**Product**
A six-legged infrared toy robot, sold built, for children of 8 and over.

**Who it is for**
We supply a large toy retailer that reopens our price every year. This is a cheap product, so every piece and every minute of assembly counts.

**What it does**
- Walks on six legs, always the way its face points.
- Changes its heading on the spot, either way and without end.
- Follows a hand or keeps off a wall by infrared, with lit eyes and sounds. One button chooses the mode.
- Has two arms that a child poses at shoulder, elbow and wrist, and that stay as set.

**Targets**
- Volume: 100,000 a year.
- Height: 180 mm at most.
- Footprint: the moving legs stay inside a 155 mm circle.
- Mass: 350 g at most, with cells.
- Walking: at least 20 mm/s on a table, over edges of 2 mm.
- Turning: a full turn in 2 s or less.
- Standing: never falls at any point of its stride, powered or not, on a slope of up to 5°.
- Supply: AAA cells (10.5 x 44.5 mm at most) giving 6 V. At an average of 1.8 W, one set lasts 2 hours.

**Rough use**
- Children will hold, twist and stall whatever moves. Nothing may break, and no surface may get dangerously hot.
- Indoor use, dry, with dust and crumbs.

**Standards**
- EN 71-1 and EN IEC 62115. The cells must be reachable only with a tool, and the fastener must stay with the door.

**Open**
Processes and suppliers are the designer's choice.

**Design reasoning**

## What the brief asks of six legs

A toy that never falls, even with power off, stands on three feet at a time: two tripods of alternate legs. I size for 350 g, or 3.4 N on one tripod. The walk must follow the face at any heading, so the legs can't have one built-in direction.

## Steering and stepping

| Choice | Option | Result |
|---|---|---|
| Heading | Left and right legs on separate motors | Each tripod has legs on both sides. Two free motors drift out of step, and the toy then stands on the wrong three. |
| | One motor, which turns the toy when reversed | Turns one way only. |
| | **Upper body turns on a base that carries the legs** | Endless both ways, with the feet still. |
| Legs | A motor for each joint | At least twelve drives, too dear for a cheap toy. |
| | A crank for each leg | Its direction stays fixed to the base, not the face. |
| | **Two rings, each moving three legs** | One crank train. The rings circle in the upright plane along which the face points, at any waist angle. |

Both motors, the cells and the board sit above the waist, so no wire crosses it.

## From a 1.6 mm crank to a 7 mm step

Two crank gears, joined by an idler, carry eccentrics 180° apart with a throw of 1.6. Each pair moves a follower, and each follower carries a drive ring that can turn on it.

An upper link has a ball in the ring 10.5 inside the hip, a slot on the hip's rung, and the leg's upper pivot 23 outside the hip. The lower link is a plain strut of 26.

- Lift: 2 x 1.6 x 23/10.5 = 7.0 mm.
- Step for a leg in line with the walk: 2 x 1.6 x 31/13.3 = 7.5 mm. The leg tilts about its lower pivot, 13.3 below the upper one and 31 above the ground.

Play eats into the lift. I estimate that the lowest raised foot clears the floor by about 3 mm. A throw of 1.2 gives a lift of only 5.3 and would miss the 2 mm edge. The eccentrics' bores therefore have 0.1 of play, held to 0.03.

A fork on each ring slides on a post of the base, or the ring would turn with the torso. It swings by atan(1.6/26) = 3.5°. The two forks stand opposite, so each step undoes the last one's yaw.

## Two small motors against the load

Both are brushed motors of size 130: 0.7 mN m at 10,000 rpm, and 1.6 mN m at the board's limit of 0.45 A. Each of four meshes passes on 0.9.

| Drive | Ratio | Needs | Gives | Peak | Speed |
|---|---|---|---|---|---|
| Walk | 63 | 24 mN m | 29 | 66 | 159 rpm |
| Waist | 216 | 45 mN m | 99 | 227 | 46 rpm |

The stance ring carries 3.4 x 23/10.5 = 7.4 N. Lifting takes 7.4 x 1.6 = 12 mN m, and I allow as much again for friction. The waist's need is an estimate of its friction.

The walking train starts with 12 and 28 teeth. With 10 and 30, the ratio would be 81 and the speed, after play, about 21 mm/s, which leaves no margin.

## A waist that a child will twist

The torso turns on six pads of a toothed ring and is held down by six tabs. Forced by hand, it would drive the gears backward through 216:1. Two leaves in the last wheel therefore grip an octagon on the output pinion and slip at 30 to 40 mN m. That is 0.24 to 0.32 N m at the waist. Turning asks only 45/(8 x 0.9) = 6 mN m of the clutch, and a stalled motor gives it 1.6 x 27 x 0.9³ = 31.

A stalled motor takes 0.45² x 6 ohm = 1.2 W, and the controller stops it after 2 s.

## Arms that stay where they are put

The shoulder peg's split prongs are moulded 0.2 proud of their bore and wedge in it. I estimate 12 mN m of friction against 1.5 from the arm's weight. Creep may halve it, which still holds. The elbow rubs on an oval spigot and the wrist on a tight band.

## Pieces

At 100,000 a year, and 600,000 for leg pieces, injection moulding suits every plastic piece. It asks for walls near 1.5, a draft of 0.6°, and a lean of 3° where mould halves shut on each other round an opening.

| Pieces | Material | Why |
|---|---|---|
| Head, eye mask, pupils, button, torso, chest panel, battery box and door, arms, leg shells, gearbox, base, followers, thrust disc | ABS | Stiff, keeps its size, good skin |
| Most gears, toothed ring, drive rings with their cap and shoes, hip posts, shoulder pegs | Acetal | Low friction, springy |
| Links, idler, walk gear | PA6 | Tough hooks; an unlike partner for the acetal cranks |
| Visor, eye rings | PC | Passes light, tough |
| Feet | TPE | Grip |
| Control board | FR4 | Etched; chips reflowed, leaded parts soldered after |

Bought: motors, 2 mm steel shafts, cells and contacts, speaker, infrared parts, switch, plugs and sockets, 24 tapping screws, a spacer, capacitors, the pull ribbon, and the door's captive screw with its washer and nut.

## Cells, face and wires

Four AAA cells lie two by two in a box that stays in the torso, over a pull ribbon. The door hooks in at the top. At the bottom a captive M2 screw goes into a steel nut.

Motor and cell leads rise through the neck to the board behind the visor. The speaker, under the top of the head, plugs in there too. The three plug series don't mate with each other, so a lead can't reach a socket that it would harm. Only the two motor plugs can be swapped, and the first trial shows that.

## Order of assembly

1. Build the gearbox and set it in the toothed ring. Close the torso halves round it with the chest panel and the battery box.
2. Turn it over. Add the base, the two rings with their hips, and the bottom frame. The hips hang loose until the frame is on, so this is slow hand work.
3. Snap on the legs.
4. Plug the motors into the stacked face, slide it into one head half, plug in the speaker and the cells' lead, close the head, and add ears and cap.
5. Snap in the arms and fit the cells.

In use, only the battery door is opened, with a screwdriver. The left ear hides the head's screws.

## Check against the brief

| Target | Result | Verdict |
|---|---|---|
| Height 180 mm | 160, about 1 more at the top of a step | Met |
| Legs in 155 mm circle | About 138 | Met |
| 350 g | 260 estimated; the mouldings may bring it near 300 | Met on estimate; to be weighed |
| 20 mm/s | 159/60 x 2 x 7.5 = 40; play takes about a third, leaving 27 | To be tested |
| 2 mm edge | Lowest foot about 3 | To be tested |
| Full turn in 2 s | 60/46 = 1.3 s, with friction estimated | To be tested |
| 5° slope | Centre of mass about 20 inside the feet and 90 high: 12°, less 2° of lean | To be tested |
| 2 h at 1.8 W | 3.6 Wh, from cells that hold about 4.8 at light load, but less at 0.45 W each | Not shown; to be worked out from their discharge curve, down to the voltage that still gives 20 mm/s |
| Cells of 10.5 x 44.5 | With the ribbon, two take 21.2 of the box's depth of 21.5; 3.6 is left endways for the spring | Met |
| Twist and stall | Clutch at the waist, current limit; the walking train has no clutch | Tooth load from a forced leg to be worked out; breakage and heat to be tested |
| Dust and crumbs | The base is open round the hips and below | To be tested; if crumbs jam the rings, the openings must shrink |
| EN 71-1, EN IEC 62115 | Door needs a tool; screw is captive | To be tested |
| Heading either way, without end | Endless waist, no wire across it | Met |
| Walks the way its face points | Rings circle in the upright plane along which the face points, but the body yaws | To be tested |
| Arms stay as set | Friction joints, which creep | To be tested |
| Infrared, eyes, sounds, button | Two emitters, two receivers, lit eye rings, speaker, one switch; the eye lamps and the board's chips aren't in the model yet | To be drawn, then tested |
| Low price at 100,000 a year | Two motors, but 30 leg pieces and hand work at the hips | Not costed |

Weak spots that stay open:
- The body yaws by up to about 6° with each step, and the next step undoes it. If it loses a hand that way, the forks' posts must move outward.
- A third of the speed goes to play, and worn bores will take more. If a wear run ends below 20 mm/s, the walking ratio must drop.
- The clutch's lower limit of 30 mN m lies just under the 31 that a stalled motor gives it, so a loose one slips when the waist jams. Before release, the turning motor's limit must come down to 0.4 A, which gives 28.

design.py (build123d, millimetres) builds the pieces and their assembly, and ends with product, the parts list, where each made piece names the folder of its shop programs. Its other words: bodies: what moves as one, the first standing still; joins: how the copies of a body hold; joints: a tree, each at 0 in the pose drawn; flexible: thin and springy; stops: copies that meet at the end of a range; loops: pins that close a linkage; couples: gears, screws, belts and cables; cables: drawn only; order: each copy with the way it comes from, and how far; show: about six seconds of the product at work; along: threaded on before the wire is fixed; yearly: how many are made in a year; spec: the ratings, loads, sizes and flows of such a product; turn: leaves its place by turning; drives: what moves each axis; tools: tool points with their payload. Part 1 of 3:

FILE: design.py
"""Six-legged infrared toy robot. It faces -y; its left side is +x."""
import functools
from math import acos, asin, atan2, cos, degrees, hypot, pi, radians, sin, tan

from build123d import *


X, Y, Z = Vector(1, 0, 0), Vector(0, 1, 0), Vector(0, 0, 1)
CUT, KEEP = Mode.SUBTRACT, Mode.INTERSECT

# Mouldings and screws
DRAFT = 0.6
LEAN = tan(radians(DRAFT))
SHUT_OFF = 3  # the lean of an opening's edge where the mould's halves shut on each other
SHUT_LEAN = tan(radians(SHUT_OFF))
WALL = 1.5
RIB = 1.2
ROOT_R = 0.65  # in the corner between two walls
PLAY = 0.2  # of a running fit
CLOSE = 0.1  # of the drive's bores, and at each thrust face; these sizes are held to 0.03, as the legs multiply their play
PRESS, SOFT_PRESS = 0.1, 0.4  # between two mouldings, and of rubber on a peg
PIN_PRESS, PINION_PRESS = 0.03, 0.05  # on a steel shaft: in ABS, where both ends are stopped, and in acetal
SCREW_D, PILOT, CLEAR, BOSS = 2.2, 1.8, 2.4, 4.6  # ST2.2 tapping screws
PIN_D = 2.5  # locating pins

# Head. Rows from the face backward: y, half width, bottom, top, widest line, fullness above and below, share of the face's tilt
FACE_Y, FACE_Z, FACE_TILT = -35, 121.4, 3
HEAD_ROWS = [
    (FACE_Y, 37.7, 97.2, 145.7, FACE_Z, 3.2, 3.2, 1),
    (-34.7, 38.6, 96.5, 146.6, FACE_Z, 3.2, 3.2, 1),
    (-33.9, 39.5, 95.9, 147.6, FACE_Z, 3.2, 3.2, 1),
    (-32.4, 40.3, 95.6, 148.7, FACE_Z, 3.15, 3.2, 1),
    (-29.5, 41.2, 95.5, 150.2, 121.2, 3.05, 3.2, 0.9),
    (-25, 42.2, 95.5, 152, 121, 2.9, 3.2, 0.7),
    (-18, 43.3, 95.5, 154, 120.7, 2.7, 3.1, 0.4),
    (-9, 44, 95.5, 155.4, 120.5, 2.55, 3, 0.1),
    (0, 43.7, 95.7, 156, 120.7, 2.45, 2.9, 0),
    (9, 42.3, 96.5, 155.8, 121.4, 2.4, 2.75, 0),
    (17.5, 39.3, 98.5, 154.3, 122.5, 2.35, 2.6, 0),
    (25, 34.5, 101.7, 151.3, 123.8, 2.3, 2.45, 0),
    (31, 28.1, 106.3, 146.8, 125, 2.2, 2.3, 0),
    (35.3, 20.3, 112, 140.8, 126, 2.1, 2.1, 0),
    (37.7, 13, 117.5, 135.5, 126.5, 2, 2, 0),
    (38.9, 5, 123, 130, 126.5, 2, 2, 0),
]
HEAD_PINS = [(-21, 150), (30, 110.4)]  # y, z
EAR_X, EAR_Y, EAR_Z, EAR_R, EAR_TILT = 40, -5, 122, 16.7, 5
EAR_FIN = [(-17, -7.5), (17, -13.6), (17, 13.6), (-17, 7.5)]  # backward, up
EAR_CREST = [(-20, 6.2), (-3, 7.3), (20, 5.2)]  # backward, outward
EAR_SCOOP = [(17, -9.4), (-19, -5), (-19, 5), (17, 9.4)]  # the poles of its outline
EAR_PEG_D, EAR_PEGS = 5.2, (-8.5, 8.5)  # the pegs fill the wells of the head's screws
EAR_GATE, GATE_ROOM = 1.4, 0.7  # the ear's gate, across and high, and the room left beside the ear's and the pupil's gate
CAP_Y, CAP_TOP, CAP_DISH, DISH_SLOPE = 4, 160, 14, 6
CAP_ROWS = [(149, -26, 20.8, 9, 14.3), (153.5, -25.5, 20.4, 8.7, 14), (156.3, -22.5, 19.8, 8.2, 13.5), (158.3, -16.5, 18.4, 7.6, 12.3), (159.5, -10.5, 16.2, 7.2, 10.6), (CAP_TOP, -5.5, 13.8, 7, 8.8)]  # z, front, back, half widths
CAP_HOOK = (3.8, CAP_Y + 2.4, 1.7, 151.6)  # x, y, half width, height of the catch
SPEAKER_Z, SPEAKER_RIBS = 148.5, 5.5
VENT_Y, VENT_Z, VENT_HALF, VENT_PITCH, VENTS = 33, 126.5, 7, 3.3, 4  # sound slots in the back of the head

# Face, in its own frame: X across, Y up, Z forward from the bezel
FACE = Plane((0, FACE_Y, FACE_Z), x_dir=X, z_dir=(0, -cos(radians(FACE_TILT)), -sin(radians(FACE_TILT))))
VISOR_A, VISOR_B, VISOR_N = 35.3, 22.2, 3.2
VISOR_RIM, VISOR_CROWN, VISOR_WALL, VISOR_FLANGE = -0.5, 4, 1.4, 1.6
SEAT_Z, MASK_Z, MASK_BACK = -2.3, -3.5, -4.7
SEAT = Plane(FACE.location * Pos(VISOR_A + VISOR_FLANGE, 0, SEAT_Z) * Rot(0, DRAFT, 0))  # the back of the bezel
PORT_Y, PORT_D = -6.3, 2
BUTTON = [(-5.1, 12.1), (5.1, 12.1), (7.8, 19.7), (-7.8, 19.7)]
SWITCH_Y, BUTTON_FLANGE = 15.8, 1.5
EYE_X, EYE_Y, EYE_Z, EYE_A, EYE_B, EYE_LINE, EYE_FLOOR = 15.8, 3, -3, 7.7, 9.9, 1.5, 1.6
LENS_Y, EMITTER_X, RECEIVER_X = -15, 9.6, 20.3
BOARD_Z, BOARD_T, BOARD_HALF, BOARD_Y, BOARD_CORNER = -10.8, 1.6, 31, (-18.5, 21), 7
BOARD_SCREW_X, SOCKET_XS, SOCKET_Y = 27.5, (-18, -6, 6, 18), -6

# Torso. Rows: z, half width, front, back
TORSO_ROWS = [(57, 31.7, -31.7, 31.7), (66, 31.7, -31.7, 31.7), (75, 31.7, -31.5, 31.7), (82, 31.5, -30.7, 31.5), (88, 31.1, -29.6, 31.1), (92, 30.5, -28.4, 30.5), (94.2, 29.8, -27.4, 29.8), (95.3, 28.8, -26.2, 28.8)]
NECK_A, NECK_B, NECK_N, NECK_TOP, NECK_LUG = 27, 21, 3.2, 103.5, 1.6
CHEST_A, CHEST_B, CHEST_Z, CHEST_PROUD = 11.2, 19.2, 62.6, 0.6
PACK = [(12, 63.2), (30, 63.2), (48, 65.6), (48, 93.4), (12, 93.8)]  # y, z
PACK_ROOM = [(8, 64.7), (30, 64.7), (43, 66.9), (52, 66.9), (52, 92), (8, 92.3)]
PACK_X, PACK_ROOM_X = 28.3, 26.3
DOOR_X, DOOR_Y, DOOR_Z, DOOR_TAB, DOOR_SCREW_Z, NUT_Y = 25.1, 44.8, (67.3, 91.6), 3.4, 62.4, 39.5
DOOR_WAY = (DOOR_Z[0] - 0.3, DOOR_Z[1] + 0.3)  # the opening at the seam
TONGUE_T, TONGUE_SLOT = 1.15, (DOOR_Y - 0.8, DOOR_Y + 1.25)  # the cover swings 30 degrees in this slot
BOX_Y, BOX_Z, BOX_X, BOX_HALF, BOX_WALL = 22.2, 79.45, 25, 10.9, 1.1  # the battery box; BOX_X and BOX_HALF are inside its mouth
TORSO_PINS = [(-26.3, 87), (30.4, 64.7)]  # y, z
STUB_Y, STUB_Z, STUB_D, STUB_X, STUB_IN = -4, 87, 7.6, 35.5, 27.4

# Arms
SHOULDER_X, CUP_R, CUP_RIM = 41.5, 11, -2.2
UPPER_ARM, FOREARM, ELBOW_R, ELBOW_Z, CUFF_R = 17.5, 21.2, 4.7, -0.6, 11.6
PEG_D, TRUNNION_D, CHEEK_Y, WRIST_PIN, WRIST_CATCH, WRIST_BARB, BARB = 5, 3, 3.6, 3.6, 12, 0.5, 0.4
PEG_SPLAY, PEG_BARB, PEG_LAND = 0.2, 0.5, 2.15  # by which each prong of the shoulder peg stands proud of its bore as moulded, its barb, and its half width
SPREAD_STOP, STOP_X, STOP_Z, NOTCH = 67, 2.2, 3.4, 3.4  # the widest spread, the corner of the rib that ends it, and the depth of the cap's notch
ELBOW_PIN, ELBOW_SOCKET, ELBOW_HOLLOW, ELBOW_ROOT, ELBOW_CATCH = 3.3, 7.3, 5.3, -1.6, 4
ELBOW_FLOOR, PRONG_HALF = ELBOW_ROOT - 0.9, 1.3
ARM_POSES = {1: (42, 19, 25, 100), -1: (27, 14, 27, 51)}  # side: shoulder down, spread, elbow up, wrist

# Chassis
BASE_TURN, CRANK_ANGLE = 13, 135  # of the first leg from +x, and of the cranks from +y
RIM_R, RIM_TOP, RIM_STEP = 34.4, 62.6, 58
FLOOR_Z, SKIRT_Z, SKIRT_R, SKIRT_CORNER, WINDOW, WINDOW_LEAN = 57, 40, (27, 32), 1.6, 16.6, 3
POST_R, POST_D, POST_Z, POSTS = 26, 3.9, 25, (90, 210, 330)
FORKS = (POSTS[1] - 180, POSTS[1])  # the drive rings' forks stand opposite, so that one step undoes the other's yaw
FRAME_Z, FRAME_R, PAD_Z = 13.3, 16, (21.7, 24.7)
CROWN_TEETH, CROWN_MODULE, OUTPUT_TEETH = 80, 0.6, 10
JOURNAL_R, DECK_Z, RING_SCREW = 27.4, 60.2, (24.4, 5.6)
SLIDE_Z, SLIDE_HALF = 57.9, 6.4  # the pads on which the torso turns

# Legs
HIP_R, LEVER_Z, STRUT_Z = 27.5, 47.3, 34.5
BALL_R, BALL_D, LEVER, STRUT, KNEES = 17, 4.4, 23, 26, 13.3  # KNEES: between a leg's two pivots
RUNG_D, LINK_W, CLIP, HOOK = 3, 6, (2.9, 2.4), (3.2, 2.6)  # CLIP, HOOK: outer radius and mouth of the upper and the lower link's eyes
ENTRY, KEY_ANGLE = 5, 45  # where the upper rung enters its lever's slot, and the slope at which a lower link goes on
LEG_PROFILE = [(-12, 7.8), (-3, 7.4), (2.3, 6.4), (6.5, 3.5), (9.1, -1.7), (10.4, -9), (10.6, -17), (9.8, -26), (8, -33.5), (5.4, -39.6), (1, -44), (-12, -48)]  # outward, up
LEG_CROWN = [(0, 0), (0.4, 0.15), (0.7, 0.5), (0.88, 0.95), (0.97, 1.6), (1, 2.4)]  # share of the half width, and how far the face falls there
LEG_BACK, LEG_HALF, LEG_TAPER, LEG_WINDOW, LEG_SHIELD = -8.4, 10.2, 0.092, 3.2, (8, 6.3, -18)  # LEG_WINDOW: its height at the rung
FOOT_X, FOOT_Z, FOOT_R, FOOT_HALF, FOOT_TOP, FOOT_PEG = -2.4, -38.7, 5.8, 4.6, -29.4, -34.4
SHELF_BACK, SHELF_FACES = -6, ((1, FOOT_TOP + 1.26, 8.4), (-1, FOOT_TOP + 0.14, 7.75))  # over the foot: each face's side, height and reach

# Gearbox. All shafts lie along x; places are y, z
MODULE, PINION, WHEEL, SHIFT, BACKLASH, SHAFT_D = 0.5, 10, 30, 0.35, 0.12, 2
FIRST_PINION, FIRST_WHEEL = 12, 28  # the walking train's first stage, on the same centres
CENTRES = MODULE * (PINION + WHEEL) / 2
THROW, ECCENTRIC_D, STRAP_HALF, STRAP_R = 1.6, 7.2, 7.2, 5.9
FLARE_ZS, FLARE_R, IDLER_WAY, PINION_WAY = (46, 48.5), 3.5, 3.9, 5.1  # where a follower widens from its stem, and the radii of its two notches
WHEEL_W, PINION_W, IDLER_W, THRUST = 1.8, 2.6, 2, 0.55
FIRST_W, FIRST_PINION_W, TURN_W, OUTPUT_W = 1.6, 3.1, 2.5, 4.3
GATE_R, FIRST_GATE_R, GATE_SINK = 4.6, 3.3, 0.5  # the dimple in a wheel's face that takes its gate; wheels that face each other have it on different circles
GEAR_X, HUB_X, FOLLOWER_X, CASE_X, COVER_X, NOSE_X, SHAFT_END = 1.5, 3.9, (1.6, 4), 4.1, 22.9, 27.2, -7.6
# The face of each wheel that bears its hub. Shafts A and B have 0.4 of end float; at its worst, 0.7 parts each first wheel from the other motor's pinion
WALK_X, SECOND_X, FIRST_X, TURN_FIRST_X, TURN_SECOND_X, TURN_X, TURN_HUB = 7.7, 10.1, 12.8, 14, 16.4, 18.8, 2.5
MOTOR_TEETH, PINION_BORE, PINION_NOSE = ((-2, 0), (0.9, 3.1)), 6, 0.9  # the walking and the turning pinion's teeth, from the end of the motor's shaft
CLUTCH_FLATS, CLUTCH_LEAF, CLUTCH_RIM, CLUTCH_WEB, CLUTCH_GRIP = 5.4, 1, 5.6, 0.9, 0.04
TIE, DOWEL, TIE_X = (0, 78.4), (12, 73.5), 27  # where the torso is screwed and pinned to the gearbox


def step(place, angle, distance=CENTRES):
    return place[0] + distance * cos(radians(angle)), place[1] + distance * sin(radians(angle))


EAR = Plane((EAR_X, EAR_Y, EAR_Z), x_dir=(0, *step((0, 0), EAR_TILT, 1)), z_dir=X)
HEAD_SCREWS = [step((EAR_Y, EAR_Z), 90 + EAR_TILT, up) for up in EAR_PEGS]
CRANK_1 = (0, 69)
IDLER = step(CRANK_1, 234)
CRANK_2 = step(IDLER, 306)
SHAFT_C = step(CRANK_1, 0)
SHAFT_B = step(CRANK_1, 60)
SHAFT_A = step(SHAFT_B, 120)
WALK_MOTOR, TURN_MOTOR = step(SHAFT_A, 0), step(SHAFT_A, 180)
CASE = [(-8, 50), (8, 50), (10.8, 53.9), (16, 53.9), (16, 61), (19.2, 66), (19.2, 92), (14, 97.6), (3, 101.4), (-3, 101.4), (-14, 97.6), (-19.2, 92), (-19.2, 77), (-16, 68), (-11.2, 62), (-11.2, 52.5)]
COVER_SCREWS, PLATE_SCREW = [(-13, 71), (0, 98.7)], (13, 56.5)
COVER_FOOT = [(-25, 50), (25, 50), (25, 67.85), (6, 67.15), (-25, 67.15)]  # y, z at the hood's end; it rises where it crosses the toothed ring
UPPER_RING_Z, LOWER_RING_Z, RING_JOURNAL, CAP_SCREW_X, STEM = (39, 42), (29.1, 32.1), 8, 4.7, 4.5
DISC_D, DISC_T, STEM_JOURNAL, STEM_END = 20, 1.6, 6, 26.9  # the lower ring's thrust faces and journal
DISC_Z = LOWER_RING_Z[0] - 2 * DISC_T - CLOSE
CUP_TOP, CUP_SCREW, FORK_ZS, FORK_T, SHOE_D, DROP_R = LEVER_Z + BALL_D / 2 + 0.1, (BALL_R, 4.1), (33.3, 31.1), 2, 6, 18.4

# Bought parts
MOTOR_D, MOTOR_FLATS, MOTOR_L, MOTOR_BOSS, MOTOR_SHAFT, MOTOR_TAG = 20.1, 15.1, 25, 6.1, 9, 6.4  # size 130
CELL_D, CELL_L, CELL_PITCH = 10.3, 44.3, 10.7  # IEC LR03 (AAA) cells
CONTACT_W, CONTACT_T, CONTACT_SLOT, DIMPLE, COIL, TAG_W, TAG_L, PIP_D = 9, 0.3, 1.35, 1.6, 4.25, 2, 4, 2  # DIMPLE, COIL: heights over the plate's back
NUT_FLATS, NUT_T, NECK_D, KEEPER_T = 4, 1.6, 1.4, 0.5  # ISO 4032 M2, the captive screw's neck, and the washer that keeps it
FLANGE_D, FLANGE_T = 8, 0.6  # of the washer-head screws
PH, ZH, XH = (2, 5.9, 4.5, 6, 8), (1.5, 4.5, 3.5, 4.5, 5.6), (2.5, 7.4, 5.75, 7, 9.8)  # JST sockets of two poles: pitch, width, depth, height, and height with the plug
SERIES = (PH, PH, ZH, XH)  # motors, speaker and cells: neither the speaker's nor the cells' plug mates with another socket


# Features: each adds to, or cuts from, the part that is being built
def peg(start, way, d, length, draft=DRAFT, mode=Mode.ADD):
    """A round boss or pin, d across at its start, that narrows by the draft."""
    plane, end = Plane(start, z_dir=way), d - 2 * length * tan(radians(draft))
    add(Solid.make_cone(d / 2, end / 2, length, plane) if draft else Solid.make_cylinder(d / 2, length, plane), mode=mode)


def bore(start, way, d, length, draft=0):
    peg(start, way, d, length, draft, CUT)


def pilot(start, way, length):
    bore(start, way, PILOT, length, DRAFT)


def lead_in(start, way, d, size=0.3):
    bore(start, way, d + 2 * size, size, 45)


def dowel(start, way, d, length, draft=0):
    """A pin with a lead-in at its tip."""
    peg(start, way, d, length - 0.3, draft)
    peg(Vector(start) + way * (length - 0.3), way, d - 2 * (length - 0.3) * tan(radians(draft)), 0.3, 45)


def block(xs, ys, zs, mode=Mode.ADD):
    add(Solid.make_box(*(max(v) - min(v) for v in (xs, ys, zs)), Plane((min(xs), min(ys), min(zs)))), mode=mode)


def box(us, vs):
    return [(us[0], vs[0]), (us[1], vs[0]), (us[1], vs[1]), (us[0], vs[1])]


def outline(corners, r=0):
    """A flat face through the corners, which are rounded by r."""
    area = sum(a[0] * b[1] - a[1] * b[0] for a, b in zip(corners, corners[1:] + corners[:1]))
    face = Face(Wire.make_polygon(corners if area > 0 else corners[::-1]))
    return face.fillet_2d(r, face.vertices()) if r else face


def pad(plane, corners, depth, draft=0, r=0, mode=Mode.ADD):
    """An outline on the plane, extruded to either side of it with draft."""
    face = plane * (outline(corners, r) if isinstance(corners, list) else corners)
    extrude(face if face.normal_at().dot(plane.z_dir) * depth > 0 else -face, abs(depth), taper=draft, mode=mode)


def slab(corners, half, r=0, mode=Mode.ADD):
    """An outline in x and z, extruded half to each side."""
    pad(Plane.XZ.offset(-half), corners, 2 * half, 0, r, mode)


def turned(profile, axis=Axis.Z, mode=Mode.ADD):
    """A profile of (radius, height) revolved about z, or of (x, radius) about x."""
    revolve(Plane.XZ * outline(profile), axis, mode=mode)


def at_x(x, turn=0):
    return Plane(Rot(0, 0, turn) * Plane.YZ.offset(x).location)


def at_z(z, turn=0):
    return Plane((0, 0, z), x_dir=(*step((0, 0), turn, 1), 0), z_dir=Z)


def roots(builder, plane):
    """The edges where bosses and walls stand on the largest face in that plane."""
    face = builder.faces().filter_by(plane).filter_by_position(Axis(plane.origin, plane.z_dir), -0.01, 0.01).sort_by(SortBy.AREA)[-1]
    rising = builder.faces().filter_by_position(Axis(plane.origin, plane.z_dir), 0.01, 50).edges()
    return [edge for edge in face.edges() if edge in rising]


def even(rows, count):
    """Rows at even steps, on curves that pass through the given ones and never overshoot them."""
    steps = [hypot(b[0] - a[0], max(abs(v - u) for u, v in zip(a[1:], b[1:]))) for a, b in zip(rows, rows[1:])]
    rates = [[(v - u) / h for u, v in zip(a, b)] for a, b, h in zip(rows, rows[1:], steps)]
    slopes = [rates[0], *([2 * p * q / (p + q) if p * q > 0 else 0 for p, q in zip(a, b)] for a, b in zip(rates, rates[1:])), rates[-1]]
    for i in range(count):
        s, k = i * sum(steps) / (count - 1), 0
        while k < len(steps) - 1 and s > steps[k]:
            s, k = s - steps[k], k + 1
        t, h = s / steps[k], steps[k]
        yield [(1 + 2 * t) * (1 - t) ** 2 * a + t * (1 - t) ** 2 * h * p + t * t * (3 - 2 * t) * b + t * t * (t - 1) * h * q for a, b, p, q in zip(rows[k], rows[k + 1], slopes[k], slopes[k + 1])]


def full(angle, n):
    """A point of the unit superellipse of fullness n."""
    c, s = cos(radians(angle)), sin(radians(angle))
    r = (abs(c) ** n + abs(s) ** n) ** (-1 / n)
    return r * c, r * s


def oval(a, b, n, z=0):
    """A closed superellipse about the z axis."""
    points = [(a * u, b * v, z) for u, v in (full(k * 10, n) for k in range(36))]
    return Wire([Edge.make_spline(points, periodic=True, parameters=list(range(37)))])


def half_oval(a, b, n):
    """The half of a superellipse at x > 0, whose ends lean in for draft, with a land across the seam."""
    points = [(a * u, b * v * (1 - 0.012 * u * a / b)) for u, v in (full(k * 10, n) for k in range(-9, 10))]
    curve = Edge.make_spline(points, [Vector(1, 0.014), Vector(-1, 0.014)], parameters=list(range(19)))
    return Face(Wire([curve, *Wire.make_polygon([points[-1], (-2, b), (-2, -b), points[0]], close=False).edges()]))


# Head
@functools.cache
def head_body(wall=0.0):
    """The left half of the head; with a wall, the room inside it, which runs past the seam."""
    sections, middle, seam = [], 2, -1 if wall else 0
    for y, half, bottom, top, mid, above, below, tilt in HEAD_ROWS:
        y, half = middle + (y - middle) * (1 - wall / 37), half * (1 - wall / 44)
        bottom, top = (mid + (z - mid) * (1 - wall / reach) for z, reach in ((bottom, 25), (top, 34)))
        points = []
        for k in range(-8, 9):
            u, v = full(k * 90 / 8, above if k > 0 else below)
            z = mid + v * (top - mid if k > 0 else mid - bottom) - 0.015 * u * half * v
            points.append(Vector(seam + u * (half - seam), y - 0.012 * u * half * (y - middle) / 37 - tilt * (z - FACE_Z) * tan(radians(FACE_TILT)), z))
        normal = (points[8] - points[0]).cross(points[-1] - points[0])
        ways = [Vector(way, -(way * normal.X + 0.02 * normal.Z) / normal.Y, 0.02) for way in (1, -1)]
        sections.append(Wire([Edge.make_spline(points, [w * (half / 5) for w in ways], parameters=list(range(17)), scale=False), Edge.make_line(points[-1], points[0])]))
    return Solid.make_loft(sections)


def ear_outline(gap):
    with BuildSketch() as seat:
        Circle(EAR_R + gap)
        add(Face(outline(EAR_FIN, 3.5).outer_wire().offset_2d(gap)))
    return seat.face()


def sound_slots(gap=0.0, mode=CUT):
    for k in range(VENTS):
        z = VENT_Z + (k - (VENTS - 1) / 2) * VENT_PITCH
        pad(Plane.XZ.offset(-VENT_Y), [(-1, z - 1 - gap), (VENT_HALF + gap, z - 0.55 - gap), (VENT_HALF + gap, z + 0.55 + gap), (-1, z + 1 + gap)], -7, mode=mode)


@functools.cache
def head_half():
    """What both halves share, drawn as the left one."""
    reach, hook, wide, catch = CAP_HOOK
    with BuildPart() as room:
        add(head_body(WALL))
        pad(SEAT, box((-45, 15), (-40, 40)), 6, mode=CUT)
        pad(EAR.offset(-WALL), Face(Wire.make_circle(EAR_R + 4)), 8, mode=CUT)  # floor of the ear's seat
        for place in HEAD_SCREWS:  # screw tubes
            bore((-2, *place), X, 7, EAR_X + 2, -DRAFT)
        for y, z in HEAD_PINS:
            bore((-2, y, z), X, 4.8, 30, -DRAFT)
        for side in (-1, 1):
            pad(at_x(NECK_A + 0.1), box((side * 6 - 0.5, side * 6 + 0.5), (92, NECK_TOP + 2.5)), 14, -DRAFT, mode=CUT)  # ribs that grip the neck
            pad(at_x(7), box((CAP_Y + side * SPEAKER_RIBS - 0.55, CAP_Y + side * SPEAKER_RIBS + 0.55), (SPEAKER_Z - 3, 160)), 28, -DRAFT, mode=CUT)  # ribs that grip the speaker
            pad(Plane(FACE.location * at_x(33).location), box((side * 8 - 0.5, side * 8 + 0.5), (MASK_BACK - 3, MASK_BACK - 0.05)), 12, -DRAFT, mode=CUT)  # ribs behind the mask
        pad(at_x(reach), box((hook - 0.7, hook + 0.7), (catch, 160)), 20, -DRAFT, mode=CUT)  # the cap's hook catches under this rib
    with BuildPart() as groove:  # takes the visor's flange and the mask
        pad(FACE.offset(MASK_BACK - 0.05), half_oval(VISOR_A + VISOR_FLANGE + 0.15, VISOR_B + VISOR_FLANGE + 0.3, VISOR_N), 4)
        pad(SEAT, box((-45, 15), (-40, 40)), 6, mode=CUT)
    with BuildPart() as half:
        add(head_body())
        add(room.part, mode=CUT)
        pad(FACE.offset(MASK_Z), half_oval(VISOR_A + 0.15, VISOR_B + 0.3, VISOR_N), 6, mode=CUT)
        add(groove.part, mode=CUT)
        pad(at_z(90), half_oval(NECK_A + 0.1, NECK_B + 0.15, NECK_N), NECK_TOP - 90, mode=CUT)
        block((NECK_A, NECK_A + NECK_LUG + 0.2), (-8, 8), (NECK_TOP - 1.45, NECK_TOP + 0.05), CUT)
        block((6, 8.75), (CAP_Y - 8, CAP_Y + 8), (SPEAKER_Z - 1.05, SPEAKER_Z + 0.05), CUT)
        block((-1, reach + 0.05), (hook - wide - 0.1, hook + wide + 0.1), (150, 160), CUT)  # takes the cap's hooks
        pad(EAR, ear_outline(0.15), 6, mode=CUT)
        pad(EAR.offset(-0.4), box((EAR_FIN[1][0] - GATE_ROOM, EAR_FIN[1][0] + GATE_ROOM), (-EAR_GATE, EAR_GATE)), 6, r=0.5, mode=CUT)  # behind the fin, for the ear's gate
        sound_slots()
        for place in HEAD_SCREWS:
            lead_in((EAR_X, *place), -X, EAR_PEG_D)
    return half.part


def make_head_left():
    with BuildPart() as left:
        add(head_half())
        for place in HEAD_SCREWS:
            bore((EAR_X, *place), -X, EAR_PEG_D, EAR_X - WALL, DRAFT)
            bore((0, *place), X, CLEAR, WALL)
        for y, z in HEAD_PINS:
            dowel((0, y, z), -X, PIN_D - 0.1, 2.5)
    return left.part


def make_head_right():
    with BuildPart() as right:
        add(head_half().mirror(Plane.YZ))
        for place in HEAD_SCREWS:
            bore((-EAR_X, *place), X, EAR_PEG_D, EAR_X - 7.2, DRAFT)
            pilot((0, *place), -X, 6)
        for y, z in HEAD_PINS:
            bore((0, y, z), -X, PIN_D, 3)
    return right.part


def above_crest(drops=(0, 0, 0)):
    """The air over the ear's fin, so much lower at its front, middle and back."""
    with BuildSketch() as air:
        with BuildLine():
            crest = ThreePointArc(*[(x, z - drop) for (x, z), drop in zip(EAR_CREST, drops)])
            Polyline(crest @ 1, (20, 14), (-20, 14), crest @ 0)
        make_face()
    return air.face()


def make_ear():
    """X points backward and Z outward."""
    with BuildPart() as fin:
        pad(Plane.XY, EAR_FIN, 2.8, 1, 3.5)
        pad(Plane.XY.offset(2.8), outline([(x * 0.996, y * 0.994) for x, y in EAR_FIN], 3.5), 8, 12)
        slab(above_crest(), 20, mode=CUT)
        fillet(fin.faces().sort_by(Axis.Z)[-1].edges(), 1.6)
    with BuildPart() as scoop:
        with BuildSketch(at_z(4)):
            with BuildLine():
                Bezier(*EAR_SCOOP)
                Line(EAR_SCOOP[-1], EAR_SCOOP[0])
            make_face()
        extrude(amount=5)
        slab(above_crest((0.7, 0.8, -0.4)), 20, mode=KEEP)  # it fades out toward the back
    with BuildPart() as ear:
        with BuildSketch(Plane.XZ):
            with BuildLine():
                Polyline((0, 5.2), (0, 0), (EAR_R, 0), (EAR_R - 0.05, 2.2))
                ThreePointArc((EAR_R - 0.05, 2.2), (EAR_R - 0.4, 3.1), (EAR_R - 1.2, 3.6))
                ThreePointArc((EAR_R - 1.2, 3.6), (8, 4.8), (0, 5.2))
            make_face()
        revolve()
        add(fin.part)
        add(scoop.part, mode=CUT)
        turned([(0, 0), (EAR_R - WALL, 0), (EAR_R - WALL - 0.1, 2), (8, 3.2), (0, 3.4)], mode=CUT)
        pad(Plane.XY, [(-13, -6), (9.5, -10), (9.5, 10), (-13, 6)], 4.2, 3, 2, CUT)
        for side in (-1, 1):
            bore((13.3, side * 9.6, 0), Z, 3.4, 3.6, 2)
        bore((12.4, 0, 7), -Z, 3, 2.6)  # false screw hole
        for up in EAR_PEGS:
            peg((0, up, 0), Z, EAR_PEG_D + PRESS, 4.3, -DRAFT)
            dowel((0, up, 0), -Z, EAR_PEG_D + PRESS, 2.8, DRAFT)
            bore((0, up, -2.8), Z, 3, 6, DRAFT)
    return ear.part


@functools.cache
def cap_body(wall=0.0):
    sections = []
    for z, front, back, nose, tail in CAP_ROWS:
        points = [(u * (nose + (tail - nose) * (v + 1) / 2 - wall), (front + back) / 2 + v * ((back - front) / 2 - 2 * wall), z - wall * 1.7) for u, v in (full(k * 15 + 90, 3.6) for k in range(24))]
        sections.append(Wire([Edge.make_spline(points, periodic=True, parameters=list(range(25)))]))
    return Solid.make_loft(sections)


@functools.cache
def head_crown():
    """The top of the head, a hair larger, on which the cap lies."""
    rows, sections = [r for r in HEAD_ROWS if -30 <= r[0] <= 25], []
    for y, half, _, top, mid, n, _, tilt in rows:
        heights = [(x, mid + (1 - (abs(x) / half) ** n) ** (1 / n) * (top - mid - 0.015 * hypot(x, 2)) + 0.08) for x in range(-18, 19, 3)]
        points = [Vector(x, y - tilt * (z - FACE_Z) * tan(radians(FACE_TILT)), z) for x, z in [*heights, (18, 140), (-18, 140)]]
        sections.append(Wire([Edge.make_spline(points[:-2], parameters=list(range(13))), *Wire.make_polygon([*points[-3:], points[0]], close=False).edges()]))
    return Solid.make_loft(sections)


def between_hook_flanks(gap=0.0):
    """Keeps what lies within the width of the cap's hooks, which tapers as the mould's blades do."""
    _, y, half, _ = CAP_HOOK
    top = max(row[3] for row in HEAD_ROWS)
    pad(at_x(-8), [(y + side * (half + gap + rise * SHUT_LEAN), top + rise) for side, rise in ((-1, -8), (1, -8), (1, 12), (-1, 12))], 16, mode=KEEP)


def hook_ways():
    """The blades that form the barbs; they leave two sound slots."""
    reach, _, _, catch = CAP_HOOK
    with BuildPart() as ways:
        for side in (-1, 1):
            slab([(side * x, z) for x, z in ((reach - 0.06, catch - 0.05), (reach + 0.85, catch - 0.05), (reach + 0.85 + 15 * SHUT_LEAN, catch + 15), (reach - 0.06, catch + 15))], 20)
        between_hook_flanks(0.02)
    return ways.part


def make_top_cap():
    """Each hook is 6 long and 1.15 thick, and bends 0.35: a strain of 1.7 %."""
    reach, _, _, catch = CAP_HOOK
    with BuildPart() as hooks:
        for side in (-1, 1):
            hook = [(reach - 1.25, 158), (reach - 1.1, catch - 1.6), (reach - 0.2, catch - 1.6), (reach + BARB, catch - 0.45), (reach + BARB, catch - 0.05), (reach, catch - 0.05), (reach - 0.06, 158)]
            slab([(side * x, z) for x, z in hook], 20)
        between_hook_flanks()
    with BuildPart() as cap:
        add(cap_body())
        add(cap_body(WALL), mode=CUT)
        add(head_crown(), mode=CUT)
        bore((0, CAP_Y, CAP_TOP - 0.55), Z.rotate(Axis.X, -DISH_SLOPE), CAP_DISH - 0.4, 2, -15)  # the dish fades out toward the front
        add(hook_ways(), mode=CUT)
        add(hooks.part)
    return cap.part


# Face
@functools.cache
def dome(lift=0.0, wall=0.0):
    """The visor's cushion, from its rim to its crown."""
    return Solid.make_loft([oval((VISOR_A - wall) * s, (VISOR_B - wall) * s, 2 + (VISOR_N - 2) * s, lift + VISOR_RIM + (VISOR_CROWN - VISOR_RIM) * (1 - s * s)) for s in (1, 0.85, 0.7, 0.55, 0.4, 0.25, 0.1)])


def button_outline(gap):
    return outline(BUTTON, 0.9).outer_wire().offset_2d(gap)


def make_visor():
    with BuildPart() as visor:
        add(dome())
        pad(at_z(VISOR_RIM), Face(oval(VISOR_A, VISOR_B, VISOR_N)), SEAT_Z - VISOR_RIM)
        pad(at_z(SEAT_Z), Face(oval(VISOR_A + VISOR_FLANGE, VISOR_B + VISOR_FLANGE, VISOR_N)), MASK_Z - SEAT_Z)
        add(dome(-VISOR_WALL + 0.2, VISOR_WALL), mode=CUT)
        pad(at_z(VISOR_RIM - VISOR_WALL + 0.2), Face(oval(VISOR_A - VISOR_WALL, VISOR_B - VISOR_WALL, VISOR_N)), -3, mode=CUT)
        pad(at_z(-1.6), Face(button_outline(PLAY)), 6, mode=CUT)
        bore((0, PORT_Y, 0), Z, PORT_D, 6)
    return visor.part


def make_face_button():
    with BuildPart() as button:
        pad(at_z(MASK_BACK), BUTTON, 9, DRAFT, 0.9)
        with BuildPart() as air:
            block((-12, 12), (10, 20.5), (0, 6))
            add(dome(0.25), mode=CUT)
        add(air.part, mode=CUT)
        pad(at_z(MASK_BACK), box((-9, 9), (12.6, 19.2)), -BUTTON_FLANGE, r=0.5)  # the flange keeps it behind the mask
        with BuildPart() as pockets:  # cored out from behind
            for side in (-1, 1):
                pad(at_z(MASK_BACK - BUTTON_FLANGE), [(side * x, y) for x, y in ((0.7, 13.6), (4.1, 13.6), (5.7, 18), (0.7, 18))], 6.1, DRAFT)
            fillet(pockets.edges() - pockets.edges().group_by(Axis.Z)[0], WALL / 2)
        add(pockets.part, mode=CUT)
    return button.part


def eye(x, gap):
    return Pos(x, EYE_Y) * Face(Wire.make_ellipse(EYE_A + gap, EYE_B + gap))


def make_eye_mask():
    """It hides the board, holds the eye rings and screens each lens from the next."""
    with BuildPart() as mask:
        pad(at_z(MASK_Z), Face(oval(VISOR_A + VISOR_FLANGE, VISOR_B + VISOR_FLANGE, VISOR_N)), MASK_BACK - MASK_Z)
        for side in (-1, 1):
            pad(at_z(MASK_Z), eye(side * EYE_X, 1.3), 2.9)
            pad(at_z(EYE_Z), eye(side * EYE_X, 0), 3, mode=CUT)
            pad(at_z(MASK_BACK), eye(side * EYE_X, -0.3), 3, mode=CUT)  # leaves a ledge for the ring
            for x, d in ((EMITTER_X, 6.2), (RECEIVER_X, 4.2)):
                peg((side * x, LENS_Y, MASK_BACK), -Z, d + 2.2, MASK_BACK - BOARD_Z - 1.2)
                bore((side * x, LENS_Y, MASK_Z), -Z, d - 0.8, MASK_Z - BOARD_Z, -DRAFT)
            peg((side * BOARD_SCREW_X, 0, MASK_BACK), -Z, BOSS + 0.2, MASK_BACK - BOARD_Z)
            pilot((side * BOARD_SCREW_X, 0, BOARD_Z), Z, 5.8)
        fillet([edge for z, way in ((MASK_Z, Z), (MASK_BACK, -Z)) for edge in roots(mask, Plane((0, 0, z), z_dir=way))], ROOT_R)
        pad(at_z(MASK_BACK), Face(button_outline(PLAY)), 2, mode=CUT)
        bore((0, PORT_Y, MASK_BACK), Z, PORT_D, 2)
    return mask.part


def make_eye_ring():
    """A milky cup. One lamp on its axis lights the floor, which spreads the light into the rim."""
    with BuildPart() as ring:
        with BuildSketch():
            Ellipse(EYE_A + PRESS / 2, EYE_B + PRESS / 2)
        extrude(amount=EYE_FLOOR + 1.6)
        with BuildSketch(at_z(EYE_FLOOR)):
            Ellipse(EYE_A - EYE_LINE, EYE_B - EYE_LINE)
        extrude(amount=1.6, mode=CUT)
        bore((0, 0, EYE_FLOOR), -Z, 4.5, GATE_ROOM, 55)  # a cone turns the light outward, and clears the pupil's gate
    return ring.part


def make_pupil():
    """It shuts off the light inside the ring."""
    with BuildPart() as pupil:
        with BuildSketch():
            Ellipse(EYE_A - EYE_LINE + PRESS / 2, EYE_B - EYE_LINE + PRESS / 2)
        extrude(amount=1.5)
    return pupil.part


def make_control_board():
    with BuildPart() as board:
        with BuildSketch():
            add(outline(box((-BOARD_HALF, BOARD_HALF), BOARD_Y)))
            chamfer(vertices(), BOARD_CORNER)
            with Locations((-BOARD_SCREW_X, 0), (BOARD_SCREW_X, 0)):
                Circle(CLEAR / 2, mode=CUT)
        extrude(amount=BOARD_T)
    return board.part


# Torso
def roof(z, lean=LEAN):
    """Cuts off what stands above z at the seam; the cut falls outward."""
    slab([(-2.5, z + 2.5 * lean), (40, z - 40 * lean), (40, z + 5), (-2.5, z + 5)], 40, mode=CUT)


def door_outline(half, zs):
    """The battery cover or its opening, in x and z: highest at the seam, so that its long edges lean for the torso's moulds."""
    (low, high), fall = zs, half * SHUT_LEAN
    return [(0, low), (half, low + fall), (half, high - fall), (0, high), (-half, high - fall), (-half, low + fall)]


@functools.cache
def torso_body(wall=0.0):
    """The left half of the trunk; with a wall, the room inside it. Both run past the seam."""
    rows = [(z - wall * k / (len(TORSO_ROWS) - 1), half - wall, front + wall, back - wall) for k, (z, half, front, back) in enumerate(TORSO_ROWS)]
    with BuildPart() as body:
        add(Solid.make_loft([Pos(0, (front + back) / 2, z) * half_oval(half, (back - front) / 2, 2).outer_wire() for z, half, front, back in even(rows, 20)]))
        roof(rows[-1][0] - 0.03)
    return body.part


def arch(gap=0.0):
    """The chest panel's outline, in x and z."""
    with BuildSketch() as shape:
        with Locations((0, CHEST_Z)):
            Ellipse(CHEST_A + gap, CHEST_B + gap)
        add(outline([(-20, 40), (20, 40), (20, CHEST_Z - gap + 0.22), (0, CHEST_Z - gap), (-20, CHEST_Z - gap + 0.22)]), mode=CUT)
    return shape.face()


@functools.cache
def torso_half():
    """What both halves share, drawn as the left one."""
    with BuildPart() as pack:
        pad(Plane.YZ, PACK, PACK_X, DRAFT, 2.5)
        fillet(pack.faces().sort_by(Axis.X)[-1].edges(), 1.2)
        pad(at_x(PACK_X), box((39.6, 45), (69.5, 89)), -0.8, 20, 2.6, CUT)  # oval dent
    with BuildPart() as room:
        add(torso_body(WALL))
        turned([(0, 50), (40, 50), (40, DECK_Z + 0.8), (20, DECK_Z - 1), (0, DECK_Z - 1)], mode=CUT)  # the lip that runs under the toothed ring's flange
        pad(at_x(-1), PACK_ROOM, PACK_ROOM_X + 1, DRAFT)
        pad(at_z(90), half_oval(NECK_A - WALL, NECK_B - WALL, NECK_N), 20)
        peg((0, 0, 50), Z, 2 * JOURNAL_R + 2 * PLAY, 11, 0)
        pad(at_x(-1), box((-17.1, 17.1), (88, 94.7)), MOTOR_L - CASE_X + 1.2, DRAFT, 1)  # clears the motors' end caps
        bore((TIE_X, *TIE), X, 6.7, 8, -DRAFT)
        bore((COVER_X + 0.1, *DOWEL), X, 5, 10, -DRAFT)
        bore((STUB_IN, STUB_Y, STUB_Z), X, STUB_D - 0.4, 4)
        for y, z in TORSO_PINS:
            bore((-2, y, z), X, 4.2, 32, -DRAFT)
        for side in (-1, 1):  # stops, a shelf and the door's rim shut the battery box in
            block((23.4, 30), (BOX_Y - RIB - 0.1, BOX_Y - 0.1), (BOX_Z + side * 8, BOX_Z + side * 17), CUT)
        block((23.4, 30), (BOX_Y - 0.2, 44), (62, BOX_Z - BOX_HALF - BOX_WALL - 0.1), CUT)
        block((-2, 30), (DOOR_Y + 0.05, 53), (62, 95), CUT)
        pad(Plane.XZ.offset(-DOOR_Y - 0.05), door_outline(DOOR_X, DOOR_WAY), -6)
        for x, y, z in ((10.5, -26.3, 69), (4.5, -27.2, 78)):  # fingers behind the chest panel
            pad(at_x(x), box((y, y + 1), (z, z + 2)), 14, -DRAFT, mode=CUT)
    with BuildPart() as half:
        add(torso_body())
        add(pack.part)
        pad(Plane.YZ, box((NUT_Y - 3, DOOR_Y), (DOOR_SCREW_Z - 3.3, 67)), DOOR_TAB + 0.3, DRAFT, 0.8)  # boss for the cover's nut
        pad(at_z(94.5), half_oval(NECK_A, NECK_B, NECK_N), NECK_TOP - 92.5)
        block((NECK_A - 1, NECK_A + NECK_LUG), (-7.5, 7.5), (NECK_TOP - 1.4, NECK_TOP + 0.4))  # lug for the head
        roof(NECK_TOP + NECK_A * SHUT_LEAN, SHUT_LEAN)
        turned([(JOURNAL_R, 50), (40, 50), (40, SLIDE_Z + 1.1), (JOURNAL_R, SLIDE_Z + 0.02)], mode=CUT)  # it runs on the lip's inner edge
        peg((STUB_X, STUB_Y, STUB_Z), -X, STUB_D, 6, -DRAFT)
        block((-3, 0), (-40, 60), (50, 110), CUT)
        add(room.part, mode=CUT)
        pad(Plane.XZ.offset(28), arch(0.1), 6, mode=CUT)
        bore((STUB_IN - 1, STUB_Y, STUB_Z), X, PEG_D - 2 * LEAN, STUB_X - STUB_IN + 1, -DRAFT)
        lead_in((STUB_X, STUB_Y, STUB_Z), -X, PEG_D, 0.5)
        bore((TIE_X, *TIE), X, CLEAR, 2)
        bore((TIE_X + WALL, *TIE), X, 4.6, 5, -DRAFT)  # hidden by the shoulder cap
        bore((COVER_X, *DOWEL), X, PIN_D + 0.1, 4.3)
        block((-1, DOOR_TAB), TONGUE_SLOT, (90, 95), CUT)
        block((-1, DOOR_TAB), (DOOR_Y, 50), (58, 68), CUT)
        pad(Plane.XZ.offset(0.05 - NUT_Y), [step((0, DOOR_SCREW_Z), 60 * k, (NUT_FLATS + 0.1) / 3 ** 0.5) for k in range(6)], -NUT_T - 0.1, mode=CUT)
        bore((0, NUT_Y - 1.8, DOOR_SCREW_Z), Y, CLEAR, 4)
        bore((0, NUT_Y + NUT_T, DOOR_SCREW_Z), Y, CLEAR, DOOR_Y - NUT_Y - NUT_T, -10)  # a funnel leads the screw to the nut
        bore((0, DOOR_Y, DOOR_SCREW_Z), -Y, 4.5, KEEPER_T + PLAY)
    return half.part


def make_torso_left():
    with BuildPart() as left:
        add(torso_half())
        for y, z in TORSO_PINS:
            dowel((0, y, z), -X, 1.9, 2.6)
    return left.part


def make_torso_right():
    with BuildPart() as right:
        add(torso_half().mirror(Plane.YZ))
        for y, z in TORSO_PINS:
            bore((0, y, z), -X, 2, 3.2)
    return right.part


def chest_skin(out):
    """The torso's front, so far further out, as a body of revolution."""
    with BuildPart() as skin:
        with BuildSketch(Plane.XZ):
            with BuildLine():
                side = Spline(*[(out - front, z) for z, _, front, _ in TORSO_ROWS[:5]])
                Polyline(side @ 1, (0, (side @ 1).Y), (0, (side @ 0).Y), side @ 0)
            make_face()
        revolve()
    return skin.part

def make_chest_panel():
    with BuildPart() as flange:
        pad(Plane.XZ.offset(20), arch(1.4), 14)
        block((-20, 20), (-40, 0), (50, CHEST_Z + 1.5), CUT)
        add(chest_skin(-WALL - 0.15), mode=KEEP)
    with BuildPart() as hollow:  # cored out from behind
        pad(Plane.XZ.offset(20), arch(-WALL), 14)
        add(chest_skin(CHEST_PROUD - WALL), mode=KEEP)
    with BuildPart() as panel:
        add(Solid.make_loft([Plane.XZ.offset(y) * arch(gap).outer_wire() for y, gap in ((26, 0), (34, -0.09))], ruled=True))
        add(chest_skin(CHEST_PROUD), mode=KEEP)
        fillet(panel.faces().sort_by(Axis.Y)[0].edges(), CHEST_PROUD - 0.1)
        add(flange.part)
        add(chest_skin(-WALL - 1.15), mode=CUT)
        add(hollow.part, mode=CUT)
    return panel.part


def make_battery_cover():
    """Its tongue hooks into the roof of the pack, and its tab carries the captive screw."""
    face, (low, high), tab = Plane.XZ.offset(-DOOR_Y), DOOR_Z, DOOR_TAB - PLAY
    with BuildPart() as cover:
        pad(face, door_outline(DOOR_X - PLAY, DOOR_Z), -WALL)
        fillet([edge for edge in cover.edges().filter_by(Axis.Y) if abs(edge.center().X) > tab], 0.5)
        pad(face, box((-tab, tab), (high - 1, high + 1.7)), -TONGUE_T, r=0.5)
        pad(face, box((-tab, tab), (DOOR_SCREW_Z - 3, low + 3)), -WALL, r=2)
        bore((0, DOOR_Y, DOOR_SCREW_Z), Y, 2.2, WALL)
        for k in range(-2, 3):  # grip ribs
            pad(face.offset(-WALL), box((-8, 8), (BOX_Z + 2.5 * k - 0.5, BOX_Z + 2.5 * k + 0.5)), -0.5, r=0.4)
    return cover.part


# The middles of the cells: across the box, and above its back. Each cell's plus pole points along x times its way
CELLS = [(side * CELL_PITCH / 2, BOX_WALL + (k + 0.5) * CELL_PITCH, side * way) for k, way in enumerate((1, -1)) for side in (-1, 1)]
# Two links join each lower cell to the one above it, and the third joins the upper cells: their end of the box, and their middles
LINK_SEATS = [*((-1, y, z + CELL_PITCH / 2) for y, z, _ in CELLS[:2]), (1, 0, CELLS[2][1])]


def box_end(z):
    """From the middle of the battery box to its end wall, so far above its back."""
    return BOX_X - (DOOR_Y - BOX_Y - z) * LEAN


def make_battery_box():
    """It stays in the torso, and takes four cells from the door, two deep."""
    depth, rail, edge = DOOR_Y - BOX_Y, BOX_X - CONTACT_SLOT, (CELL_PITCH + CONTACT_W) / 2 - 1
    with BuildPart() as well:
        pad(at_z(depth), box((-BOX_X, BOX_X), (-BOX_HALF, BOX_HALF)), BOX_WALL - depth, DRAFT, 0.95)
        fillet(well.edges().group_by(Axis.Z)[0], ROOT_R)
        for way, top in ((-1, depth), (1, CELLS[2][1] - CONTACT_W / 2 - 0.02)):  # rails behind which the contacts slide in; the link across the upper cells stands on the short one
            for ys, z in (((-BOX_HALF - 1, -edge), depth), ((edge, BOX_HALF + 1), depth), ((edge - CELL_PITCH, CELL_PITCH - edge), top)):
                pad(at_z(z), box((way * (rail - 1), way * rail), ys), -z, -DRAFT, mode=CUT)
            pad(at_z(top), box((way * (rail - 0.5), way * (BOX_X + 1)), (-0.55, 0.55)), -top, -DRAFT, mode=CUT)
    with BuildPart() as tray:
        pad(at_z(depth), box((-BOX_X - BOX_WALL, BOX_X + BOX_WALL), (-BOX_HALF - BOX_WALL, BOX_HALF + BOX_WALL)), -depth, DRAFT, 1.3)
        fillet(tray.edges().group_by(Axis.Z)[0], ROOT_R)
        add(well.part, mode=CUT)
        for y, _, _ in CELLS[:2]:  # the solder tags pass through the back
            block((rail, box_end(BOX_WALL)), (y - TAG_W / 2 - PLAY, y + TAG_W / 2 + PLAY), (0, BOX_WALL + 1), CUT)
        for end, y, z in LINK_SEATS:  # each link's pip snaps into a hole
            bore((end * (box_end(z) - 0.1), y, z), X * end, PIP_D + CLOSE, 2 * BOX_WALL)
    return tray.part


# Arms. X runs down the limb, Y across it, Z outward
def stop_lobe():
    """The peg's stop in x and z, from its place in the cap at the widest spread."""
    return [step(step((0, 0), 90 - SPREAD_STOP, x), -SPREAD_STOP, z) for x, z in ((STOP_X, STOP_Z), (STOP_X, 6), (0.6, 6.4), (-2.6, 1.8))]


def make_shoulder_peg():
    """X points outward; the origin is where the arm spreads, about Y. The splayed prongs are the shoulder's friction spring: they stay sprung in the stub, and close further to pass it."""
    seat, inside = STUB_X - SHOULDER_X, STUB_IN - SHOULDER_X - 0.1
    r, root, knee, tip = PEG_D / 2, seat - 1, seat - 3.7, inside - 1.5
    grip = r + PEG_SPLAY  # only the sprung end of the shank is tight; its solid root runs in the wide end of the bore, and takes the bending
    with BuildPart() as pin:
        turned([(tip, 0), (tip, r), (inside - 0.4, grip + PEG_BARB), (inside, grip + PEG_BARB), (inside, grip), (knee, r), (seat + 0.1, r), (seat + 0.1, 3.4), (-1, 3.4), (-1, 0)], Axis.X)
        peg((0, -3.4, 0), Y, 6.4, 6.8, 0)
        peg((0, -CHEEK_Y, 0), Y, 4.6, 2 * CHEEK_Y, 0)  # collars rub between the cap's cheeks
        for way in (-1, 1):
            dowel((0, 0, 0), Y * way, TRUNNION_D + PRESS, 6.8)
        slab([(0, 0), (3.15, 0), *stop_lobe()], 1.7)  # it meets the cap's rib, and pushes across the jaws' mouth
        pad(at_z(-4), [(root, -1), (root, 1), (tip - 1, 1 + PEG_SPLAY), (tip - 1, -1 - PEG_SPLAY)], 8, r=0.5, mode=CUT)  # the shank is split, so that it snaps in and grips
        for side in (-1, 1):
            block((tip - 1, root), (-4, 4), (side * PEG_LAND, side * 4), CUT)  # each prong wedges in the bore on two blunt edges
            block((tip - 1, inside + 0.01), (-4, 4), (side * 1.3, side * 4), CUT)
        pad(at_z(-1.3), box((seat + 0.9, 1.2), (-1.5, 1.5)), 5, -1, 0.5, CUT)
    return pin.part


def make_upper_arm():
    """The shoulder cap, the ribbed arm and the elbow's eye."""
    elbow, top = Vector(UPPER_ARM, 0, 0), 4
    with BuildPart() as bearings:  # on the side that the stop loads, each jaw is stiff; the other springs over the trunnion
        for side in (-1, 1):
            pad(at_z(CUP_RIM), box((-2.8, 2.6), sorted((side * CHEEK_Y, side * (CHEEK_Y + 2.2)))), 12, -DRAFT)
            pad(at_z(-1.2), box((-12, -2), sorted((side * 4.6, side * (CHEEK_Y + 2.1)))), 12, -DRAFT)
        bore((0, -8, 0), Y, TRUNNION_D, 16)
        slab([(-1.38, 0), (1.28, 0), (1.28, -1.1), (1.8, CUP_RIM), (-1.9, CUP_RIM), (-1.38, -1.1)], 8, mode=CUT)
        slab([(0.1, 0), (1.28, 0), (1.18, 9), (0.2, 9)], 8, mode=CUT)
        pad(at_z(STOP_Z), box((STOP_X + 0.03, 12), (-0.65, 0.65)), 6, -DRAFT)
        with Locations((0, 0, CUP_RIM)):
            Sphere(CUP_R - 0.7, mode=KEEP)
    with BuildPart() as arm:
        with Locations((0, 0, CUP_RIM)):
            Sphere(CUP_R, arc_size1=0, align=(Align.CENTER, Align.CENTER, Align.MIN))
        pad(at_z(CUP_RIM), [(6, -3.9), (UPPER_ARM, -2.5), (UPPER_ARM, 2.5), (6, 3.9)], top - CUP_RIM, 1.5)
        bore(elbow + Z * ELBOW_Z, -Z, 2 * ELBOW_R + 2 * PLAY, 4, -1)
        peg(elbow + Z * ELBOW_Z, Z, 2 * ELBOW_R, top - ELBOW_Z, DRAFT)
        peg(elbow + Z * top, Z, 7, 1.2, 5)
        with Locations((0, 0, CUP_RIM)):
            Sphere(CUP_R - 1.4, mode=CUT)
        for side in (-1, 1):
            pad(at_z(CUP_RIM), [(8, side * 0.55), (11.7, side * 0.55), (11.7, side * 1.9), (8, side * 2.3)], 3, mode=CUT)
        add(bearings.part)
        pad(at_z(CUP_RIM), box((-12, -6), (-4.3, 4.3)), NOTCH, 5, mode=CUT)  # notch for the stub, which never touches it
        bore(elbow + Z * ELBOW_Z, Z, ELBOW_SOCKET, ELBOW_CATCH - 1.1 - ELBOW_Z)
        lead_in(elbow + Z * ELBOW_Z, Z, ELBOW_SOCKET, 0.2)
        bore(elbow, Z, ELBOW_PIN, ELBOW_CATCH)
        lead_in(elbow + Z * (ELBOW_CATCH - 1.1), Z, ELBOW_PIN)
        bore(elbow + Z * (ELBOW_CATCH - 0.05), Z, ELBOW_PIN + 1.4, 2)
    return arm.part


def forearm_cone(wall):
    with BuildPart() as cone:
        with BuildSketch():
            with BuildLine():
                side = Spline(*[(x + wall * k, r - wall) for x, r, k in ((2.5, 3.4, 2), (7, 7.2, 0.8), (12, 9.7, 0.3), (FOREARM - 2, 11.25, 0))])
                Polyline(side @ 1, (FOREARM - 2, 0), ((side @ 0).X, 0), side @ 0)
            make_face()
        revolve(axis=Axis.X)
    return cone.part


def barb_ways(top, gap=0.0):
    """The blades that form the elbow's barbs through two windows, up to that height; their flanks lean as the prongs' do."""
    with BuildPart() as ways:
        with BuildSketch(at_z(ELBOW_FLOOR)):
            Circle(ELBOW_HOLLOW / 2 - 0.03 + 3 * gap)
            Circle(ELBOW_PIN / 2 - 0.09 - gap, mode=CUT)
        extrude(amount=top - ELBOW_FLOOR)
        pad(at_z(ELBOW_FLOOR, -45), box((-4, 4), (-PRONG_HALF - 0.02, PRONG_HALF + 0.02)), 8, SHUT_OFF, mode=KEEP)
    return ways.part


def make_forearm():
    """The elbow's oval spigot rubs in the upper arm and takes the bending. Its prongs only keep it in: 5.6 long, they bend 0.4, a strain of 1.8 %."""
    catch, r, floor = WRIST_CATCH - 1, ELBOW_PIN / 2 - 0.03, ELBOW_FLOOR
    with BuildPart() as room:
        add(forearm_cone(1.4))
        pad(at_x(catch + 3.8), box((-3.5, 3.5), (-12, 12)), -12, -DRAFT, mode=CUT)
        peg((FOREARM - 2, 0, 0), X, 19.7, 1.2, 0)
        peg((FOREARM - 0.8, 0, 0), X, 20.7, 2, 0)  # the claw's rim meets this ledge under a knock
        bore((FOREARM - 1.3, 0, 0), -X, 6, 7, -DRAFT)
    with BuildPart() as pin:  # the elbow's split pin and its barbs
        turned([(0, floor), (r - 0.06, floor), (r, ELBOW_CATCH), (r + BARB, ELBOW_CATCH), (r + BARB, ELBOW_CATCH + 0.25), (r - 0.15, ELBOW_CATCH + 1.1), (0, ELBOW_CATCH + 1.1)])
        pad(at_z(floor, -45), box((-3, 3), (-PRONG_HALF, PRONG_HALF)), 8, SHUT_OFF, mode=KEEP)
        pad(at_z(floor, -45), box((-0.6, 0.6), (-3, 3)), 8, -DRAFT, mode=CUT)
    with BuildPart() as arm:
        add(forearm_cone(0))
        turned([(FOREARM - 2, 0), (FOREARM - 2, CUFF_R - 0.3), (FOREARM - 1.7, CUFF_R), (FOREARM - 0.3, CUFF_R), (FOREARM, CUFF_R - 0.3), (FOREARM, 0)], Axis.X)
        add(room.part, mode=CUT)
        bore((0, 0, ELBOW_Z - 0.1), Z, 2 * ELBOW_R + 2 * PLAY, 9, -1)
        peg((0, 0, ELBOW_Z - 0.1), -Z, 2 * ELBOW_R, 3.6, 1)
        with BuildSketch(at_z(ELBOW_Z - 0.1)):
            Ellipse(ELBOW_SOCKET / 2 + PRESS / 2, ELBOW_SOCKET / 2 - PRESS)
        extrude(amount=ELBOW_CATCH - 1.4 - ELBOW_Z)
        chamfer(arm.edges().filter_by(GeomType.ELLIPSE).filter_by(lambda edge: edge.is_closed).sort_by(Axis.Z)[-1], 0.3)
        bore((0, 0, ELBOW_ROOT), Z, ELBOW_HOLLOW - 0.06, 6, -DRAFT)
        with BuildPart() as recess:
            peg((0, 0, -5), Z, 2 * ELBOW_R - 2, floor + 5, 1)
            pad(at_z(-5, -45), box((-0.5, 0.5), (-6, 6)), 5, -1, mode=CUT)
        add(recess.part, mode=CUT)
        add(barb_ways(ELBOW_ROOT), mode=CUT)
        add(pin.part)
        with BuildPart() as hole:  # the claw's barbs catch on its flat
            for side in (-1, 1):
                peg((catch, 0, 0), Z * side, 4.9, 12, -1)
            slab([(WRIST_CATCH, 0), (WRIST_CATCH + 0.05, 2.9), (16, 2.9), (16, -2.9), (WRIST_CATCH + 0.05, -2.9)], 4, mode=CUT)
        add(hole.part, mode=CUT)
        bore((FOREARM, 0, 0), -X, WRIST_PIN, FOREARM - catch)
        bore((catch, 0, 0), -X, 2.6, 5.3)
        lead_in((FOREARM - 1.3, 0, 0), -X, WRIST_PIN, 0.5)
    return arm.part


def make_claw():
    """The origin is the middle of the cuff's mouth; the fingers are fixed. The friction band keeps each barb sprung in by 0.2, and it catches by the 0.3 that is left."""
    r, catch = WRIST_PIN / 2 + PRESS / 2, WRIST_CATCH - FOREARM - 0.1
    tip, barb = catch - 1.5, WRIST_PIN / 2 + WRIST_BARB
    finger = [(1, 10.3), (5, 10.9), (10.5, 9.3), (18, 4.5), (17.8, 3.4), (8.6, 3.4), (8.4, 7.2), (5, 7.6), (1, 6.5)]
    knuckle = [(1, 10.4), (4.3, 11.2), (5.7, 11.2), (10.4, 9.9), (10.1, 8.6), (5, 9.6), (1, 9)]
    with BuildPart() as claw:
        turned([(tip, 0), (tip, r - 0.3), (catch - 0.3, barb), (catch, barb), (catch, 0)], Axis.X)  # the barbs' crests are round, so that they pass the bore
        block((tip, catch), (-3, 3), (-0.6, 0.6), KEEP)
        turned([(tip, 0), (tip, r - 0.3), (catch - 1, r - PRESS), (catch + 2.5, r - PRESS), (catch + 2.7, r), (catch + 4.2, r), (catch + 4.4, r - PRESS), (-1.25, r - PRESS), (-1.25, 3), (-0.6, 10.2), (0.9, 10.2), (1.5, 5.4), (3, 5.2), (3.5, 2), (3.5, 0)], Axis.X)
        for side in (-1, 1):
            pad(at_z(-2.9), [(x - 0.4, side * y) for x, y in finger], 5.8, r=0.3)
            for way in (-1, 1):
                pad(Plane.XY, [(x - 0.4, side * y) for x, y in knuckle], way * 3.7, 1)
                peg((2.9, side * 7.9, 0), Z * way, 4.4, 3.5, 1)  # false pivots
                peg((2.9, side * 7.9, way * 3.5), Z * way, 2.4, 0.7, 10)
                pad(at_z(way * 2.9), [(x, side * y) for x, y in ((9.4, 4.7), (14.6, 4.7), (9.4, 8.1))], -way * 2.2, mode=CUT)
        block((catch - 3, catch + 7.2), (-0.7, 0.7), (-3, 3), CUT)  # the shank is split, so that it snaps in and grips
    return claw.part


# Chassis. The first leg lies along +X
def skirt_window():
    """A gap in the skirt, in y and z; the tongues between the gaps have round corners."""
    under = FLOOR_Z - WALL
    low = WINDOW / 2 + (under - SKIRT_Z) * tan(radians(WINDOW_LEAN))
    half = [(WINDOW / 2, under), (low, SKIRT_Z), (low + SKIRT_CORNER, SKIRT_Z), (low + SKIRT_CORNER + 0.05, SKIRT_Z - 1)]
    gap = outline([*half, *((-y, z) for y, z in half[::-1])])
    return gap.fillet_2d(SKIRT_CORNER, [v for v in gap.vertices() if abs(abs(v.X) - low) < 0.01])
